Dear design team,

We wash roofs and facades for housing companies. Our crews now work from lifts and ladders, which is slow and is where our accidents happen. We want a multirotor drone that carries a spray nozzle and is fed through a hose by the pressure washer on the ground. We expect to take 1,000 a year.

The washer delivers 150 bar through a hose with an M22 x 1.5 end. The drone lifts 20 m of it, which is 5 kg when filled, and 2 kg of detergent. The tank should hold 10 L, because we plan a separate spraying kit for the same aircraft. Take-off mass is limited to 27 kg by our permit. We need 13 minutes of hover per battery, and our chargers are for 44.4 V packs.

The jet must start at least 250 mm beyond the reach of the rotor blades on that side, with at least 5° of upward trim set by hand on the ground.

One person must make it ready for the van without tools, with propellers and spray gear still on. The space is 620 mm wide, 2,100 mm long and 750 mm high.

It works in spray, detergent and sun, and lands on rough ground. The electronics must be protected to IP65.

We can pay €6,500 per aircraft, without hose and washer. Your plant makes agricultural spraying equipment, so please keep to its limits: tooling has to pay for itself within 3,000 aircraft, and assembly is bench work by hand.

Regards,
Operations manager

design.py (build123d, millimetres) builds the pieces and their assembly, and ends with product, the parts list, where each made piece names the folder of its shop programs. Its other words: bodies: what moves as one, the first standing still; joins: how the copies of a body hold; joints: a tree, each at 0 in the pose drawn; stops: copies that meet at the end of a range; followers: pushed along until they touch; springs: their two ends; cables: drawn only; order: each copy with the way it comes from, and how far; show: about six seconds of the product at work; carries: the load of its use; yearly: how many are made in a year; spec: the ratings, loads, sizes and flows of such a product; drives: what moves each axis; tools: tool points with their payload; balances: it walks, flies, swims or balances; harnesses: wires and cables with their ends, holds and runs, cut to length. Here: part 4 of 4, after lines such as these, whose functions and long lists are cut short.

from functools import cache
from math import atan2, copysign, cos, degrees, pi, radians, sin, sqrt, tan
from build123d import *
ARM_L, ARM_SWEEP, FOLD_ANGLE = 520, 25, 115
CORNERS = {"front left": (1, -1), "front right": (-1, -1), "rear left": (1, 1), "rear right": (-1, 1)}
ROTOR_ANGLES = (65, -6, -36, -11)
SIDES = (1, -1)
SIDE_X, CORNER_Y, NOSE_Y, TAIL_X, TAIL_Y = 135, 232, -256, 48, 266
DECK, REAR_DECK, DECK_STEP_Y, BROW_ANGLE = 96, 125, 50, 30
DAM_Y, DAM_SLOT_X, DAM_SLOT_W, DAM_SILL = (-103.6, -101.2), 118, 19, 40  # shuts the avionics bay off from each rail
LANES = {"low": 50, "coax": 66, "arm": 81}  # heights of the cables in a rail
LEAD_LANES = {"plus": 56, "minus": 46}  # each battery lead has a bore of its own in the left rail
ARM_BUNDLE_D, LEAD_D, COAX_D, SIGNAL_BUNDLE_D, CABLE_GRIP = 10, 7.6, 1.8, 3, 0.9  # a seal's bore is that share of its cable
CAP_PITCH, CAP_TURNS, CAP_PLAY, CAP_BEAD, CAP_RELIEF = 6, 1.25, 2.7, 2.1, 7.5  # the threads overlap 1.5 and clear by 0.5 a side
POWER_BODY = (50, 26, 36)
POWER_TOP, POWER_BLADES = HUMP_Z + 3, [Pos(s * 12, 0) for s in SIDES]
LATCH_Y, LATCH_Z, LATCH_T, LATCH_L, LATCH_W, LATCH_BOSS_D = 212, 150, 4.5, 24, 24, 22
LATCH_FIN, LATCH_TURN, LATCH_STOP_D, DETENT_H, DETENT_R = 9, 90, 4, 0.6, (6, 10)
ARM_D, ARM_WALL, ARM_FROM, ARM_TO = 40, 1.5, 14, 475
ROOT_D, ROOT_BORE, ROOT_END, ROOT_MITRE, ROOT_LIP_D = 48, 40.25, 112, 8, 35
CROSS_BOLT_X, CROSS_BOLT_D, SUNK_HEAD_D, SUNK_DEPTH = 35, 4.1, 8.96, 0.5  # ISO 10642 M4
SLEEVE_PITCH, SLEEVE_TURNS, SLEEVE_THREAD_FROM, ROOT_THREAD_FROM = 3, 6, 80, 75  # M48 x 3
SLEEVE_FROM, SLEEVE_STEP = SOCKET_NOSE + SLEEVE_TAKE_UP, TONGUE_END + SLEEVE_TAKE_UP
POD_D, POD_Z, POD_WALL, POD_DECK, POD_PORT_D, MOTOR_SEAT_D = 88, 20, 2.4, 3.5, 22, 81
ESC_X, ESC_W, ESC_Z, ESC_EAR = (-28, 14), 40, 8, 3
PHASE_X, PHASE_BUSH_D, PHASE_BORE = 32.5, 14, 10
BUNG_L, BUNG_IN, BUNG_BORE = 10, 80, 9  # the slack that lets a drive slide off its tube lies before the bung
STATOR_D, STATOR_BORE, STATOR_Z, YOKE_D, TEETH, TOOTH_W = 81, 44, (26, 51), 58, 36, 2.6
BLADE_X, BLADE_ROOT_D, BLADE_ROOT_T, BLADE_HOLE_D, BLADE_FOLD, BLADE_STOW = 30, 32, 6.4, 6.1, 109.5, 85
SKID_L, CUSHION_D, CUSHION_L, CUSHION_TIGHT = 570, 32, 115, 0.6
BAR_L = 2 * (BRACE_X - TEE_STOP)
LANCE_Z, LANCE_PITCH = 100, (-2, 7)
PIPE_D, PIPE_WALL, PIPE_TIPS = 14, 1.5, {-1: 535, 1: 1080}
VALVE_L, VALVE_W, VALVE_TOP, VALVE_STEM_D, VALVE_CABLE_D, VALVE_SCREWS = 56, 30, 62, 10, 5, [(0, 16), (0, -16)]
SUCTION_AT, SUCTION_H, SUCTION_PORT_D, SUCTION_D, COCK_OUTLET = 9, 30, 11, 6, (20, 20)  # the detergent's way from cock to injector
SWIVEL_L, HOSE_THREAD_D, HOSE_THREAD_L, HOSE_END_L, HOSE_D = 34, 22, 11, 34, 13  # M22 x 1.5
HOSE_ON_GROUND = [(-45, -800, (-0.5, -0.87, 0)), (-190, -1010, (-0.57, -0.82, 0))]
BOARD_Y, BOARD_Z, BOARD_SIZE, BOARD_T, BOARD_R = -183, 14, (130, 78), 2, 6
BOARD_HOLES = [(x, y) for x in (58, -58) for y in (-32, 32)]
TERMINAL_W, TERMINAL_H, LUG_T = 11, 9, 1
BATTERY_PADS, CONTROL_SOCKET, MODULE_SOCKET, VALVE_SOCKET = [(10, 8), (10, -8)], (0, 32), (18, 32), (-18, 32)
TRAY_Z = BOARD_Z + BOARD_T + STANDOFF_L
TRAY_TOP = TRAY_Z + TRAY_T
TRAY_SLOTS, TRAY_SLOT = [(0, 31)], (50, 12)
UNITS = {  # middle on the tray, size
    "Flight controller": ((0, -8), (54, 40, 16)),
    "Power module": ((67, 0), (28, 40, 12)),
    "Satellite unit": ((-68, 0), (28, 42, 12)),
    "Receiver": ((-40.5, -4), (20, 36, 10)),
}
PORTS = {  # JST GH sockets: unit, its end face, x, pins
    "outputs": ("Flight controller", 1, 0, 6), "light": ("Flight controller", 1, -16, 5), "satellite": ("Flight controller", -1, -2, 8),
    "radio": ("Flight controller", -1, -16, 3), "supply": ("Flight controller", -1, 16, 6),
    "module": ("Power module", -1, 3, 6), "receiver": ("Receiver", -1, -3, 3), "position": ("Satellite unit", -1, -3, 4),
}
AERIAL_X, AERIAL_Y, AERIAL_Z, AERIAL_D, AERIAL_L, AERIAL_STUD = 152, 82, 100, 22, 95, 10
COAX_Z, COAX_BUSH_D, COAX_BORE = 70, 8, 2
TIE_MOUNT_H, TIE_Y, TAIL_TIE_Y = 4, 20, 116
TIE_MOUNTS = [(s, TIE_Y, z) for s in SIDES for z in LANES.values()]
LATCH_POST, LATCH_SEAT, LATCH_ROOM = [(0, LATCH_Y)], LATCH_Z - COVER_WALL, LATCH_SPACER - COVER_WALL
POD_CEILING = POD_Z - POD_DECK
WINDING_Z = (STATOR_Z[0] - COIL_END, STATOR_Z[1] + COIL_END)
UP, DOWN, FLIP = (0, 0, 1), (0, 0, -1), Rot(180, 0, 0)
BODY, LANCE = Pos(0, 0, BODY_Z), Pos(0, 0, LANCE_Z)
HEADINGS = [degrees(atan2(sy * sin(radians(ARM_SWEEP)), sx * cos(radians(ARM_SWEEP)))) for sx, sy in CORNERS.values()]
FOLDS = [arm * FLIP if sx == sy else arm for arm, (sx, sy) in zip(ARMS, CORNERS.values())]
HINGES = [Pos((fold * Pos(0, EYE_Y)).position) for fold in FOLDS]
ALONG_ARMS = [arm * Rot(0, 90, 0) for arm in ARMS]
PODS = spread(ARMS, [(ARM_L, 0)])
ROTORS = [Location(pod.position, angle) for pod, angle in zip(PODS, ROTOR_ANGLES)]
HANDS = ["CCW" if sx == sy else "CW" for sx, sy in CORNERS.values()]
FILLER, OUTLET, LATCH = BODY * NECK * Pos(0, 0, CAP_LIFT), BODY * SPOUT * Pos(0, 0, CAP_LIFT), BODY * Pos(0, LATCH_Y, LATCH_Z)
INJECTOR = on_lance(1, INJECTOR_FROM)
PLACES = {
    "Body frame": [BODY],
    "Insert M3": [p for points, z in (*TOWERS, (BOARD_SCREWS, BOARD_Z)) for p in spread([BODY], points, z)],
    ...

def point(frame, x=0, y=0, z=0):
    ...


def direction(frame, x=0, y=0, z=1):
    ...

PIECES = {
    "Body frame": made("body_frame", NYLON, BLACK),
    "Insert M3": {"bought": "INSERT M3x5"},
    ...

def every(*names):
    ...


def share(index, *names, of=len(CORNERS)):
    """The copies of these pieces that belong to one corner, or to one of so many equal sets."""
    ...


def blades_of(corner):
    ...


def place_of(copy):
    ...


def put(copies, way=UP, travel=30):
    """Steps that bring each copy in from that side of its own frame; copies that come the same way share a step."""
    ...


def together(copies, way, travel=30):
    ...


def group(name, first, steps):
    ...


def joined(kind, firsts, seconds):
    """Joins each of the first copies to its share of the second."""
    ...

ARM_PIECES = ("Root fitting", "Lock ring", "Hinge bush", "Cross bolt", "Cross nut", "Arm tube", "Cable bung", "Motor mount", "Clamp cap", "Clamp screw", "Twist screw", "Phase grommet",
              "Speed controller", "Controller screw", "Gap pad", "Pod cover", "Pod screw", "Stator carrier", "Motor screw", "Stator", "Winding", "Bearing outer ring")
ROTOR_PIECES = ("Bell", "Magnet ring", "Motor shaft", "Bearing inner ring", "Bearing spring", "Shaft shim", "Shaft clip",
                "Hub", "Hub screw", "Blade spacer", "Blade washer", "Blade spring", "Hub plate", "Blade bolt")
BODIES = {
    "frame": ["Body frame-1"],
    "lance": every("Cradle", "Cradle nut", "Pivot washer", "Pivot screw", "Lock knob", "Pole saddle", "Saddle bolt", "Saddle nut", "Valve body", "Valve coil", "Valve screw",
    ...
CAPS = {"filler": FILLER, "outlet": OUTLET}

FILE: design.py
JOINTS = [
    {"name": "lance pitch", "type": "hinge", "on": "frame", "moves": "lance", "at": point(LANCE), "axis": [1, 0, 0], "range": list(LANCE_PITCH),
     "holds_by": ["Lock knob-1", "Hanger plate-1"]},  # a knob on each side pinches its plate to the cradle
    {"name": "tank lift", "type": "slide", "on": "frame", "moves": "tank", "at": point(OUTLET), "axis": UP, "range": [0, 420], "comes_out": True, "holds_by": ["Rail strip-1", "Tank-1"]},  # and its weight
    *[{"name": f"{name} cap", "type": "screw", "on": "tank", "moves": f"{name} cap", "at": point(seat), "axis": direction(seat), "pitch": CAP_PITCH, "range": [0, 1080], "comes_out": True,
       "holds_by": [f"{name.capitalize()} seal-1", "Tank-1"]} for name, seat in CAPS.items()],
    {"name": "battery latch", "type": "turn-slide", "on": "frame", "moves": "latch", "at": point(LATCH), "axis": UP, "range": {"turn": [0, LATCH_TURN], "slide": [0, DETENT_H]},
     "holds_by": ["Latch spring-1", "Battery latch-1"]},
    {"name": "battery lift", "type": "slide", "on": "frame", "moves": "battery", "at": point(PLACES["Battery"][0]), "axis": UP, "range": [0, 330], "comes_out": True,
     "after": {"battery latch.turn": LATCH_TURN}, "holds_by": "hand"},  # let go, it drops back onto its carrier
]
STOPS = [
    *[{"joint": "lance pitch", "at": end, "between": ["Lock knob-1", "Hanger plate-1"]} for end in LANCE_PITCH],
    *[{"joint": "battery latch.turn", "at": end, "between": ["Battery latch-1", "Rear cover-1"]} for end in (0, LATCH_TURN)],
    {"joint": "tank lift", "at": 0, "between": ["Tank-1", "Rail strip-1"]},
    {"joint": "battery lift", "at": 0, "between": ["Battery-1", "Battery carrier-1"]},
]
DRIVES = []
NAMES = list(CORNERS)
UNLOCKED, UNSCREWED = 360 * SLEEVE_TURNS, 360 * round((ROOT_END - SLEEVE_THREAD_FROM) / SLEEVE_PITCH + 2)


def stowed(corner):
    """A propeller set for folding: a rear one lies along its arm, a front one has both blades turned outward."""
    name, along = NAMES[corner], HEADINGS[corner] - ROTOR_ANGLES[corner]
    if CORNERS[name][1] > 0:
        return {f"{name} rotor": along}
    return {f"{name} rotor": along - 90, f"{name} blade 1": BLADE_STOW, f"{name} blade 2": -BLADE_STOW}


for corner, name in enumerate(NAMES):
    n, front, rear = corner + 1, corner % 2, corner % 2 + 2
    first = {f"{name} lock": UNLOCKED, **stowed(front), **stowed(rear)}
    if corner == front:
        first.update({f"{NAMES[rear]} lock": UNLOCKED, f"{NAMES[rear]} fold": FOLD_ANGLE})
    BODIES.update({f"{name} arm": share(corner, *ARM_PIECES), f"{name} sleeve": share(corner, "Lock sleeve"), f"{name} rotor": share(corner, *ROTOR_PIECES)})
    JOINTS += [
        {"name": f"{name} fold", "type": "hinge", "on": "frame", "moves": f"{name} arm", "at": point(HINGES[corner]), "axis": direction(FOLDS[corner]), "range": [0, FOLD_ANGLE],
         "after": first, "holds_by": [f"Lock sleeve-{n}", f"Arm socket-{n}"]},  # folded, the clip holds it
        {"name": f"{name} lock", "type": "screw", "on": f"{name} arm", "moves": f"{name} sleeve", "at": point(ALONG_ARMS[corner], z=SLEEVE_STEP), "axis": direction(ALONG_ARMS[corner]),
         "pitch": SLEEVE_PITCH, "range": [0, UNSCREWED], "comes_out": True, "holds_by": [f"Lock ring-{n}", f"Lock sleeve-{n}"]},
        {"name": f"{name} rotor", "type": "hinge", "on": f"{name} arm", "moves": f"{name} rotor", "at": point(ROTORS[corner], z=STATOR_Z[0]), "axis": UP},
    ]
    for k, blade in enumerate(blades_of(corner)):
        BODIES[f"{name} blade {k + 1}"] = [blade]
        JOINTS.append({"name": f"{name} blade {k + 1}", "type": "hinge", "on": f"{name} rotor", "moves": f"{name} blade {k + 1}", "at": point(place_of(blade)), "axis": UP,
                       "range": [-BLADE_FOLD, BLADE_FOLD], "holds_by": [f"Blade washer-{4 * corner + 2 * k + 2}", blade]})
        STOPS += [{"joint": f"{name} blade {k + 1}", "at": s * SIDES[k] * BLADE_FOLD, "between": [blade, screw]} for s, screw in zip(SIDES, share(corner, "Hub screw")[2 * k:])]
    STOPS += [{"joint": f"{name} fold", "at": 0, "between": [f"Root fitting-{n}", f"Arm socket-{n}"]},
              {"joint": f"{name} fold", "at": FOLD_ANGLE, "between": [f"Arm tube-{n}", f"Arm clip-{n}"]}]
    # 0.095 N m/A: 39 A without end, 59 A at full thrust and 4000 rpm, 63 A at most
    DRIVES.append({"joint": f"{name} rotor", "by": [f"Stator-{n}", f"Magnet ring-{n}"], "rated": 3.75, "peak": 6, "speed": 24000})

JOINS = [
    *joined("press", every("Insert M3", "Insert M4", "Insert M5"), ["Body frame-1"]),  # knurled and set hot
    *joined("press", every("Coax grommet", "Arm grommet"), ["Body frame-1"]),
    *joined("crimp", every("Clip nut", "Bracket nut"), ["Body frame-1"]),
    *joined("press", every("Socket nut"), every("Nut plate")),
    *joined("glue", every("Nut plate"), ["Body frame-1"]),  # bedded in sealant, which shuts the bolt holes
    ["Socket seal-1", "Power socket-1", "glue"],
    *joined("solder", every("Power terminal"), ["Distribution board-1"]),
    *joined("glue", every("Left dam seal", "Right dam seal"), ["Body frame-1"]),  # wedged in on non-setting sealant, so they pull out again
    *joined("glue", every("Tie mount", "Canopy gasket", "Rail strip", "Status light"), ["Body frame-1"]),
    *joined("glue", every(*UNITS), ["Avionics tray-1"]),  # double-sided foam tape
    *joined("press", every("Hinge bush"), every("Root fitting")),
    *joined("glue", every("Arm tube"), every("Root fitting")),
    *joined("press", every("Cable bung"), every("Arm tube")),
    *joined("clamp", every("Clamp cap"), every("Arm tube")),
    *joined("press", every("Phase grommet"), every("Motor mount")),
    *joined("glue", every("Gap pad"), every("Speed controller")),
    *joined("press", every("Bearing outer ring"), every("Stator carrier")),
    *joined("glue", every("Stator"), every("Stator carrier")),
    *joined("glue", every("Magnet ring"), every("Bell")),
    *joined("press", every("Motor shaft"), every("Bell")),
    *joined("clamp", every("Leg foot"), every("Leg")),
    *joined("clamp", every("Brace tee A"), every("Leg")),
    *joined("clamp", every("Brace tee A"), every("Cross bar")[::-1]),
    *joined("clamp", every("Skid tee")[::2], every("Leg")),
    *joined("clamp", every("Skid tee")[::2], 2 * every("Skid")),
    *joined("press", every("Skid cushion"), 2 * every("Skid")),
    *joined("press", every("Skid plug"), 2 * every("Skid")),
    *joined("clamp", every("Bar clamp"), every("Cross bar")),
    *joined("press", every("Cradle nut"), ["Cradle-1"]),
    *joined("clamp", every("Pole saddle")[2:], every("Lance pole", "Inlet pole")),
    *joined("glue", every("Pole end"), every("Lance pole", "Inlet pole")),
    ["Pipe grommet-1", "Pole end-1", "press"],
    ["Nozzle-1", "Quick socket-1", "snap"],  # balls under a sliding collar
    *joined("weld", every("Nipple"), every("Lance pipe", "Inlet pipe")),  # orbital TIG
    *joined("press", every("Filler seal", "Outlet seal"), every("Filler cap", "Outlet cap")),
]


def arm_steps(corner):
    """Bell, motor and drive are built on the bench and clamped to the arm, which is then pinned into its socket."""
    name, outward = NAMES[corner], direction(ALONG_ARMS[corner])

    def own(*names):
        return share(corner, *names)

    lower, upper = zip(own("Bearing outer ring"), own("Bearing inner ring"))
    return [
        *group(f"{name} bell", own("Bell"), [*put(own("Motor shaft"), UP, 50), *put(own("Magnet ring"), DOWN)]),
        *group(f"{name} drive", own("Stator carrier"), [
            *together(list(lower), DOWN), *together(list(upper), UP), *together(own("Stator", "Winding"), UP), *put(own("Bearing spring")), *together([f"@{name} bell"], UP, 50),
            *put(own("Shaft shim"), DOWN), *put(own("Shaft clip"), (-1, 0, 0)), *together([f"@{name} mount"], DOWN),
            *put(own("Motor screw"), UP, 60), *put(own("Speed controller"), DOWN, 40), *put(own("Controller screw"), UP, 45)]),
        *group(f"{name} arm", own("Root fitting"), [
            {"put": own("Lock ring"), "in_place": "opened"},  # stretched over the thread
            *put(own("Hinge bush")), *put(own("Arm tube"), (1, 0, 0), 100), *put(own("Cross bolt"), UP, 60), *put(own("Cross nut")), *together(own("Lock sleeve"), outward, ARM_TO),
            *put(own("Cable bung"), UP, BUNG_IN + 2 * BUNG_L), *together([f"@{name} drive"], outward, 60), *put(own("Twist screw")), *put(own("Clamp cap")), *put(own("Clamp screw"))]),
        *together([f"@{name} arm"], outward, 90),
        *put(own("Hinge pin"), UP, 80), *put(own("Pin washer", "Pin nut")), *put(own("Arm grommet"), UP, 12),
    ]


def tee_steps(halves, tube=()):
    """A tee is screwed shut before the next is begun; the first of a bar or skid also takes that tube."""
    shells = every("Brace tee A", "Brace tee B", "Skid tee")
    return [*put(halves[:1]), *tube, *put(halves[1:]), *put([f"Tee screw-{shells.index(half) + 1}" for half in halves])]


def socket_steps(corner):
    """The plate with its clinch nuts goes inside the wall, and the socket is bolted to it from outside."""
    name, (side, _) = f"{NAMES[corner]} nuts", CORNERS[NAMES[corner]]
    return [*group(name, share(corner, "Nut plate"), put(share(corner, "Socket nut"))), {"put": [f"@{name}"], "path": [[-8 * side, 0, 0], [0, 0, REAR_DECK]]},
            *together(share(corner, "Arm socket"), (side, 0, 0)), *put(share(corner, "Socket washer", "Socket bolt"), UP, 110)]


def pipe_steps(end, pipe):
    return group(pipe.lower(), every(pipe), put(share(end, "Nipple", of=2), DOWN))


ORDER = [
    {"put": ["Body frame-1"]},
    *put(every("Insert M3", "Insert M4", "Insert M5", "Cable gland", "Gland nut", "Breather", "Breather nut", "Status light", "Coax grommet")),
    *put(every("Clip nut", "Bracket nut")),
    *put(every("Battery carrier"), DOWN), *put(every("Carrier screw")),
    *together(every("Leg foot"), DOWN), *put(every("Foot screw")), *put(every("Leg"), UP, 45), *put(every("Pinch screw", "Pinch nut")),
    *group("hanger", ["Hanger plate-2"], [
        *together(every("Cross bar"), (1, 0, 0), BAR_L), *together(every("Bar clamp"), (1, 0, 0), BAR_L), *put(every("Bar screw", "Bar nut")), *together(["Hanger plate-1"], (1, 0, 0), BAR_L)]),
    *[step for corner in range(len(CORNERS)) for step in tee_steps(share(corner, "Brace tee A", "Brace tee B"), [] if corner else together(["@hanger"], (0, 1, 0), 600))],
    *[step for corner in range(len(CORNERS)) for step in tee_steps(share(corner, "Skid tee"), put(every("Skid")[corner:corner + 1], (-1, 0, 0)))],
    *put(every("Skid cushion"), UP, CUSHION_L + 10), *put(every("Skid plug")),
    *[step for corner in range(len(CORNERS)) for step in socket_steps(corner)],
    *put(every("Arm clip", "Aerial bracket"), (1, 0, 0)), *put(every("Clip screw", "Bracket screw")),
    *[{"put": step["put"], "path": [[10 * v for v in step["from"]], [0, 0, REAR_DECK]]} for step in put(every("Tie mount"))],
    *put(every("Aerial")), *put(every("Aerial nut"), UP, 12),
    *put(every("Power socket", "Power socket screw", "Socket seal")), *group("board", every("Distribution board"), put(every("Power terminal"))),
    *together(["@board"], UP, REAR_DECK), *put(every("Standoff", "Terminal screw"), UP, REAR_DECK),
    *[step for corner, name in enumerate(NAMES) for step in group(f"{name} mount", share(corner, "Motor mount"), put(share(corner, "Phase grommet"))) + arm_steps(corner)],
    *pipe_steps(0, "Lance pipe"), *pipe_steps(1, "Inlet pipe"),
    *group("valve", every("Valve body", "Valve coil"), [
        *put(["Pipe seal-5"]), *put(every("Injector")), *put(["Pipe seal-1", "Pipe seal-3"]), *together(["@lance pipe"], (0, 1, 0)), *together(["@inlet pipe"], (0, -1, 0))]),
    *group("lance", ["Cradle-1"], [
        *put(every("Cradle nut"), UP, 15), *together(every("Pole saddle")[:2], UP, 50), *together(["@valve"], UP, 50), *put(every("Valve screw")),
        *put(every("Lance pole", "Inlet pole"), UP, PIPE_TIPS[1]), *put(every("Pole saddle")[2:]), *put(every("Saddle bolt"), UP, 60), *put(every("Saddle nut")),
        *put(every("Pole end"), UP, 500), *put(every("Pipe grommet"), UP, 40), *put(["Pipe seal-2", "Pipe seal-4"], DOWN), *put(every("Quick socket", "Nozzle", "Swivel"), UP, 40)]),
    {"put": ["@lance"], "from": DOWN, "travel": 180, "aside": {plate: [5 * s, 0, 0] for plate, s in zip(every("Hanger plate"), SIDES)}},  # the plates still slide on the bars
    *put(every("Pivot washer", "Pivot screw", "Lock knob")), {"put": every("Tie bolt"), "path": [[92, 0, 0], [0, 0, 50], [200, 0, 0]]}, *put(every("Tie nut")),
    *put(every("Avionics tray", "Tray screw", *UNITS)), *together(every("Left dam seal", "Right dam seal"), UP, 70),
    *put(every("Gap pad"), DOWN), *put(every("Pod cover", "Pod screw")), *together(every("Rail strip"), UP),
    *put(every("Rear cover", "Canopy gasket", "Canopy", "Cover washer", "Cover screw"), UP, 60),
    *group("outlet", ["Outlet cap-1"], [*put(every("Outlet seal"), DOWN), *put(every("Drain cock", "Strainer"))]),
    *group("filler", ["Filler cap-1"], [*put(every("Filler seal"), DOWN), *put(every("Vent", "Vent nut"))]),
    *group("tank", ["Tank-1"], [{"put": [f"@{name}"], "from": direction(seat), "travel": 6 * CAP_PITCH, "lead": CAP_PITCH, "at": point(seat)} for name, seat in CAPS.items()]),
    *together(["@tank"], UP, 420),
    *put(every("Battery"), UP, 330), *put(every("Latch spacer", "Battery latch", "Latch spring", "Latch washer", "Latch screw")),
    *put(every("Hub", "Hub screw", "Blade spacer")), *put(every("Blade washer")[::2]), *put(every("Blade CW", "Blade CCW")), *put(every("Blade washer")[1::2]),
    *put(every("Blade spring", "Hub plate", "Blade bolt", "Hose end")),
]


# Wiring: points count from the frame's underside, like the body's sizes

ACROSS, AFT = [1, 0, 0], [0, 1, 0]
BATTERY_AMPS, MOTOR_AMPS, PHASE_AMPS = 72, 24, 32  # hovering at 27 kg; the last two for a front motor, which bears the hose
AVIONICS_AMPS = 1.2  # at 5 V: flight controller, receiver, satellite unit and status light
FREE = {  # cut lengths between ends and holds
    "plus": [180, 120, 130, 160], "minus": [200, 120, 130, 155], "phases": [41], "pod": [148], "front arm": [480, 100], "rear arm": [480, 200, 130, 90],
    "front power": [76], "front throttle": [75], "rear power": [51], "rear throttle": [60],
    "valve": [295, 140], "aerial 1": [110, 130, 110, 120], "aerial 2": [110, 130, 105], "Light": [190, 120, 130, 165],
    "Outputs": [90], "Module feed": [115], "Controller supply": [80], "Radio": [50], "Satellite": [100],
}


def inboard(x, y, z):
    return point(BODY, x, y, z)


def on_board(number, **more):
    return {"board": "Distribution board-1", "ref": f"J{number}", **more}


def lead(copy, at, out, by="lead", **more):
    """Wires that leave a bought unit; at and out are in the unit's own frame."""
    place = place_of(copy)
    return {"on": copy, "by": by, "at": point(place, *at), "out": direction(place, *out), **more}


def port(name):
    unit, face, x, pins = PORTS[name]
    _, depth, height = UNITS[unit][1]
    return lead(f"{unit}-1", (x, face * depth / 2, height / 2), (0, face, 0), f"JST GH {pins}", row=ACROSS)


def tied_to(number, d):
    """A tie round a bundle d across and a mount."""
    return {"tie": f"Tie mount-{number}", "at": point(place_of(f"Tie mount-{number}"), z=TIE_MOUNT_H + d / 2), "along": AFT}


def rail_holds(side, lane, d):
    """In a rail a bundle is tied to the side wall and gripped by the dam's seal; the low one is also tied beside the battery."""
    holds = {"rail": tied_to(TIE_MOUNTS.index((side, TIE_Y, LANES[lane])) + 1, d),
             "dam": {"by": "Left dam seal-1" if side > 0 else "Right dam seal-1", "at": inboard(side * DAM_SLOT_X, DAM_Y[0], LANES[lane]), "along": AFT}}
    return {**holds, "tail": tied_to(len(TIE_MOUNTS) + SIDES.index(side) + 1, d)} if lane == "low" else holds


def run(name, *stations):
    """A run through its ends, holds and points, with its free lengths."""
    lengths = iter(FREE[name])
    return [item for station in stations[:-1] for item in ([station, next(lengths)] if isinstance(station, str) else [station])] + [stations[-1]]


def battery_lead(k, net, colour):
    """One of the socket's own leads; its lug is screwed to a terminal on the board."""
    (pole, z), s = list(LEAD_LANES.items())[k], SIDES[k]
    up = z - LANES["low"]
    holds = {name: {**hold, "at": point(Pos(hold["at"]), z=up)} for name, hold in rail_holds(1, "low", LEAD_D).items()}
    way = [(14 + s * 5, 186 - s * 2, 78), (50, 192, 78), (88, 172, 92), (97, 145, 100), "tail", (116, 68, 68), "rail", "dam", (104, -140, 57), (78, -176, 50)]
    return {"name": f"Battery {pole}", "after": "Standoff-4", "holds": holds,
            "ends": {"socket": lead("Power socket-1", (s * 6, 0, POWER_TOP - POWER_BODY[2]), DOWN), "board": lead(f"Power terminal-{k + 1}", (0, 0, TERMINAL_H), (1, -s * 0.15, 0), "ring M5", row=UP)},
            "runs": [run(pole, "socket", *[p if isinstance(p, str) else inboard(p[0], p[1], p[2] + up) for p in way], inboard(44, BOARD_Y + s * 4.2, 30), "board")],
            "wires": [[net, "socket.1", "board.1", f"16 mm2 silicone {colour}", BATTERY_AMPS]]}


def arm_harness(corner):
    """The speed controller's own leads, in a closed sleeve whose ends are potted, so that the seals grip a round, tight cable.
    They are threaded through the tube on the bench with their plugs on; bung, grommet and dam seal are slit, so an arm comes off uncut."""
    n, (s, sy), (x, y) = corner + 1, CORNERS[NAMES[corner]], BOARD_HOLES[1]
    end, post = NAMES[corner].split()[0], f"Standoff-{BOARD_HOLES.index((s * x, sy * y)) + 1}"

    def beside(out, within, z):
        return inboard(s * (x + out), BOARD_Y + sy * (y - within), z)

    grommet = f"Arm grommet-{n}"
    holds = {"bung": {"by": f"Cable bung-{n}", "at": point(place_of(f"Cable bung-{n}"), z=BUNG_L / 2), "along": direction(ALONG_ARMS[corner])},
             "wall": {"by": grommet, "at": point(place_of(grommet), z=-1), "along": ACROSS}}
    arm = [point(FOLDS[corner], *p) for p in ((310, 0, -10), (210, 0, 10), (110, 0, -10), (CROSS_BOLT_X, 0, -11), (0, 0, -6))]
    if sy < 0:
        holds["post"] = {"tie": post, "at": beside(8, 0, 54), "along": UP}
        way = [inboard(s * 110, -184, 35), inboard(s * 82, -204, 30), beside(11, 0, 38)]
        power, throttle = [beside(6, 2, 68), beside(-7, 8, 76)], [beside(6, 2, 66), beside(-4, 6, 68)]
    else:
        holds.update(rail_holds(s, "arm", ARM_BUNDLE_D), post={"at": beside(3, 7.5, 76), "along": [s * 0.94, 0.34, 0]})
        way = [inboard(s * 112, 174, 103), inboard(s * 106, 145, 114), inboard(s * 114, 90, 90), "rail", "dam", inboard(s * 106, -136, 80)]
        power, throttle = [], [beside(-11, 5, 62)]
    return {"name": f"{NAMES[corner].capitalize()} arm", "after": f"Lock sleeve-{n}", "holds": holds,
            "ends": {"esc": lead(f"Speed controller-{n}", (ESC_X[0], 0, 0), (-1, 0, 0),
                                 pins={str(k + 1): point(PODS[corner], ESC_X[0], *p) for k, p in enumerate(((-3, -1), (3, -1), (-1, 3.5), (1, 3.5)))}),
                     "power": on_board(n + 1, after=f"Pin nut-{n}", keyed="by its length"), "throttle": on_board(n + 5, after=f"Pin nut-{n}", keyed="by its length")},
            "runs": [run("pod", "esc", "bung"), {"via": run(f"{end} arm", "bung", *arm, "wall", *way, "post"), "cover": "sleeve"},
                     run(f"{end} power", "post", *power, "power"), run(f"{end} throttle", "post", *throttle, "throttle")],
            "wires": [["VBAT", "power.2", "esc.1", "AWG12 silicone red", MOTOR_AMPS], ["GND", "power.1", "esc.2", "AWG12 silicone black", MOTOR_AMPS],
                      [f"PWM{n}", "throttle.1", "esc.3", "AWG26 silicone white", 0.01], ["GND", "throttle.2", "esc.4", "AWG26 silicone black", 0.01]]}


def phase_harness(corner):
    """The winding's tails. Their joints on the controller, and the gaps between them in the grommet, are potted with silicone"""
    n, row = corner + 1, direction(PODS[corner], 0, 1, 0)
    tails = {str(k + 1): point(PODS[corner] * Pos(PHASE_X, 0, WINDING_Z[0]) * place) for k, place in enumerate(PolarLocations(2.7, 3, -120))}
    return {"name": f"{NAMES[corner].capitalize()} phases", "after": f"Controller screw-{2 * n}",
            "ends": {"motor": lead(f"Winding-{n}", (PHASE_X, 0, WINDING_Z[0]), DOWN, pins=tails), "esc": lead(f"Speed controller-{n}", (ESC_X[1], 0, -6), ACROSS, "solder", row=row, pitch=6)},
            "runs": [run("phases", "motor", point(PODS[corner], PHASE_X, 0, POD_CEILING - 2), "esc")],
            "wires": [[f"{phase}{n}", f"motor.{k + 1}", f"esc.{k + 1}", f"AWG12 silicone {colour}", PHASE_AMPS] for k, (phase, colour) in enumerate(zip("UVW", ("yellow", "blue", "orange")))]}


def aerial_harness(k, s):
    _, depth, height = UNITS["Satellite unit"][1]
    crossing = {"tray": {"by": "tape", "on": "Avionics tray-1", "at": inboard(36, -144, TRAY_TOP + COAX_D / 2), "along": ACROSS}}
    inside = [inboard(s * 110, -119, 68), inboard(s * 88, -126, 82), *([inboard(60, -137, 96), "tray", inboard(-40, -140, 102)] if s > 0 else [inboard(-76, -138, 101)])]
    return {"name": f"{NAMES[k].split()[1].capitalize()} aerial", "after": "Receiver-1", "holds": {**rail_holds(s, "coax", COAX_D), **(crossing if s > 0 else {})},
            "ends": {"aerial": lead(f"Aerial-{k + 1}", (0, 0, -10), DOWN), "unit": lead("Satellite unit-1", (s * 6, depth / 2 - 6, height), UP, "U.FL", exit=AFT, fitted_in_place=True, keyed="by its length")},
            "runs": [run(f"aerial {k + 1}", "aerial", inboard(s * (SIDE_X + 2), AERIAL_Y, COAX_Z), inboard(s * (SIDE_X - 5), AERIAL_Y, COAX_Z),
                         inboard(s * 116, 66, 69), "rail", "dam", *inside, "unit")],
            "cables": [{"kind": "coax RG178", "d": COAX_D, "from": "aerial", "to": "unit"}]}


def jumper(name, ends, way, wires, after="Receiver-1", cover="twisted", **more):
    """Thin wires between two units: net, first pin, second pin, colour, amps."""
    return {"name": name, "after": after, "ends": dict(zip("ab", ends)), "runs": [{"via": run(name, "a", *way, "b"), "cover": cover}],
            "wires": [[net, f"a.{a}", f"b.{b}", f"AWG26 silicone {colour}", amps] for net, a, b, colour, amps in wires], **more}


SLOT_Y = BOARD_Y + TRAY_SLOTS[0][1]
OUTPUTS = {"PWM4": "blue", "PWM2": "yellow", "SPRAY": "violet", "GND": "black", "PWM1": "white", "PWM3": "green"}

HARNESSES = [
    battery_lead(0, "VBAT", "red"), battery_lead(1, "GND", "black"),
    *[harness(corner) for harness in (phase_harness, arm_harness) for corner in range(len(CORNERS))],
    {"name": "Spray valve", "after": "Lock knob-2",
     "ends": {"coil": lead("Valve coil-1", (0, -VALVE_W / 2, VALVE_TOP - 14), (0, -1, 0)), "board": on_board(12, fitted_in_place=True, keyed="red housing")},
     "holds": {"gland": {"by": "Cable gland-1", "at": point(place_of("Cable gland-1"), z=7), "along": UP}},
     "runs": [run("valve", "coil", inboard(0, -85, -195), inboard(0, -122, -120), "gland", inboard(-9, -139, 55), "board")],
     "cables": [{"kind": "2x0.25 cable", "d": VALVE_CABLE_D, "from": "board", "to": "coil", "cores": [["VALVE", "1", "1", "brown", 0.2], ["COIL", "2", "2", "blue", 0.2]]}]},
    *[aerial_harness(k, s) for k, s in enumerate(SIDES)],
    jumper("Outputs", (on_board(10), port("outputs")), [inboard(0, SLOT_Y, TRAY_Z)], [(net, k + 1, k + 1, colour, 0.02) for k, (net, colour) in enumerate(OUTPUTS.items())]),
    jumper("Module feed", (on_board(11, keyed="black housing"), lead("Power module-1", (-14, 12, 6), (-1, 0, 0), row=AFT)), [inboard(MODULE_SOCKET[0], SLOT_Y, TRAY_Z)],
           [("VAUX", 1, 1, "red", 0.3), ("GND", 2, 2, "black", 0.3)]),
    jumper("Controller supply", [{**port(name), "keyed": "by its length"} for name in ("module", "supply")], [inboard(45, -230, 104)],  # Pixhawk DS-009 power port: two contacts to each pole
           [*[("+5V", pin, pin, "red", AVIONICS_AMPS / 2) for pin in (1, 2)], ("VSENSE", 4, 4, "white", 0.01), *[("GND", pin, pin, "black", AVIONICS_AMPS / 2) for pin in (5, 6)]]),
    jumper("Radio", (port("receiver"), port("radio")), [inboard(-30, -226, 101)], [("+5V", 1, 1, "red", 0.2), ("SBUS", 2, 2, "white", 0.01), ("GND", 3, 3, "black", 0.2)]),
    jumper("Satellite", (port("position"), port("satellite")), [inboard(-38, -234, 106)],
           [("+5V", 1, 1, "red", 0.2), ("CAN_H", 2, 2, "yellow", 0.01), ("CAN_L", 3, 3, "green", 0.01), ("GND", 4, 8, "black", 0.2)]),
    jumper("Light", (lead("Status light-1", (0, 0, -12), DOWN, row=ACROSS), {**port("light"), "after": "Receiver-1"}),
           [inboard(-25, 222, 72), inboard(-80, 180, 88), inboard(-95, 145, 95), "tail", inboard(-116, 68, 66), "rail", "dam",
            inboard(-104, -126, 52), inboard(-50, -131, 58), inboard(-16, SLOT_Y, TRAY_Z - 4)],
           [("+5V", 1, 1, "red", 0.2), ("LED", 2, 2, "white", 0.01), ("GND", 3, 5, "black", 0.2)], "Standoff-4", "sleeve", holds=rail_holds(-1, "low", SIGNAL_BUNDLE_D)),
]


def spin(turns):
    return {f"{name} rotor": 360 * turns * (1 if hand == "CCW" else -1) for name, hand in zip(NAMES, HANDS)}


STOWED = {joint: angle for corner in range(len(CORNERS)) for joint, angle in stowed(corner).items()}
HOSE_MOUTH, COCK = point(PLACES["Hose end"][0], z=HOSE_END_L), place_of("Drain cock-1")

product = {
    "name": "Hose-fed washing quadcopter",
    "yearly": 1000,
    "pieces": PIECES,
    "bodies": BODIES,
    "joins": JOINS,
    "joints": JOINTS,
    "stops": STOPS,
    "followers": [{"joint": "battery latch.slide", "between": ["Battery latch-1", "Rear cover-1"], "toward": -1}],  # it rides over the detents
    "springs": [{"copy": "Latch spring-1", "from": ["latch", point(LATCH, z=LATCH_T)], "to": ["frame", point(LATCH, z=LATCH_ROOM)]}],
    "drives": DRIVES,
    "balances": True,
    # Of 27 kg at take-off, 5 are 20 m of filled hose and 2 are left for the tank. Dry, the weight lies aft, against the hose's pull.
    "tools": [{"on": "Hose end-1", "at": HOSE_MOUTH, "payload_kg": 5}, {"on": "Tank-1", "at": point(OUTLET), "payload_kg": 2}],
    "carries": [{"on": ["Hose end-1"], "newtons": 50}, {"on": ["Nozzle-1"], "newtons": 130, "way": [0, -1, 0]},  # the hose; three times the jet's recoil
                {"on": ["Tank-1"], "newtons": 100}],  # full, on the ground
    # Rails. VBAT: battery, 44.4 V, 72 A in the hover and 240 A for seconds, fused in the pack; by the battery leads to the terminals of J1.
    #   VAUX: VBAT behind F1 (2 A), by the module feed from J11.  VALVE: VBAT behind F2 (1 A).  +5V: power module, 3 A, of which 1.2 A is used.
    # Motors 1 to 4: each on its speed controller (80 A, sensorless) by its phases; the arm harness brings VBAT from J2 to J5 and the throttle from J6 to J9.
    # Spray valve: switched by Q1, by its cable from J12.  Throttles and SPRAY come from the flight controller by the outputs to J10.
    # Receiver, satellite unit and status light: +5V and data from the flight controller; the two aerials reach the satellite unit by coax and give the heading, so no compass is used.
    # There is no brake, encoder, fan or stop button: the pilot's kill switch or a lost signal cuts the throttles, and pulling the battery cuts all.
    "harnesses": HARNESSES,
    "cables": [{"d": HOSE_D, "finish": "black rubber",
                "through": [["lance", HOSE_MOUTH, [0, -1, 0]], *[["frame", [x, y, HOSE_D / 2], way] for x, y, way in HOSE_ON_GROUND]]},
               {"d": SUCTION_D, "finish": "black rubber",  # PU 6 x 4, plugged in by hand: the cock is shut and the hose pulled from its collet before the tank is lifted
                "through": [["outlet cap", point(COCK, 0, -COCK_OUTLET[0], COCK_OUTLET[1]), direction(COCK, 0, -1, 0)], ["lance", point(INJECTOR, 0, -SUCTION_H, SUCTION_AT), direction(INJECTOR, 0, 1, 0)]]}],
    "order": ORDER,
    "show": [
        {"move": {"lance pitch": LANCE_PITCH[1], **spin(0.5)}, "seconds": 1},
        {"move": spin(5), "seconds": 3, "steady": True},
        {"move": {"lance pitch": 0, **{rotor: turned_by + STOWED[rotor] for rotor, turned_by in spin(6).items()}}, "seconds": 1},
        {"move": {**{f"{name} lock": UNLOCKED for name in NAMES}, **{joint: angle for joint, angle in STOWED.items() if "blade" in joint}}, "seconds": 1},
        *[{"move": {f"{name} fold": FOLD_ANGLE for name in pair}, "seconds": 1} for pair in (NAMES[2:], NAMES[:2])],
    ],
    "spec": {
        "grams": 19700,
        "volts": 44.4,
        "watts": 3200,  # in the hover
        "ip": 65,  # the avionics bay; rails, tail and pods drain, and hold only potted units and joints
        "run_hours": 0.22,
        "mates": [["Swivel-1", "M22x1.5"], ["Nipple-2", "G1/4"]],
        "loads": [{"on": "Motor mount-1", "newtons": 150, "way": UP, "at": point(PODS[0], z=POD_Z)}, {"in": "Lance pipe-1", "bar": 150}, {"in": "Inlet pipe-1", "bar": 150}],
        "flows": [{"of": "water", "bar": 150, "in": point(PLACES["Hose end"][0], z=HOSE_END_L - 2), "out": point(PLACES["Nozzle"][0]), "bore": 5}],
    },
}
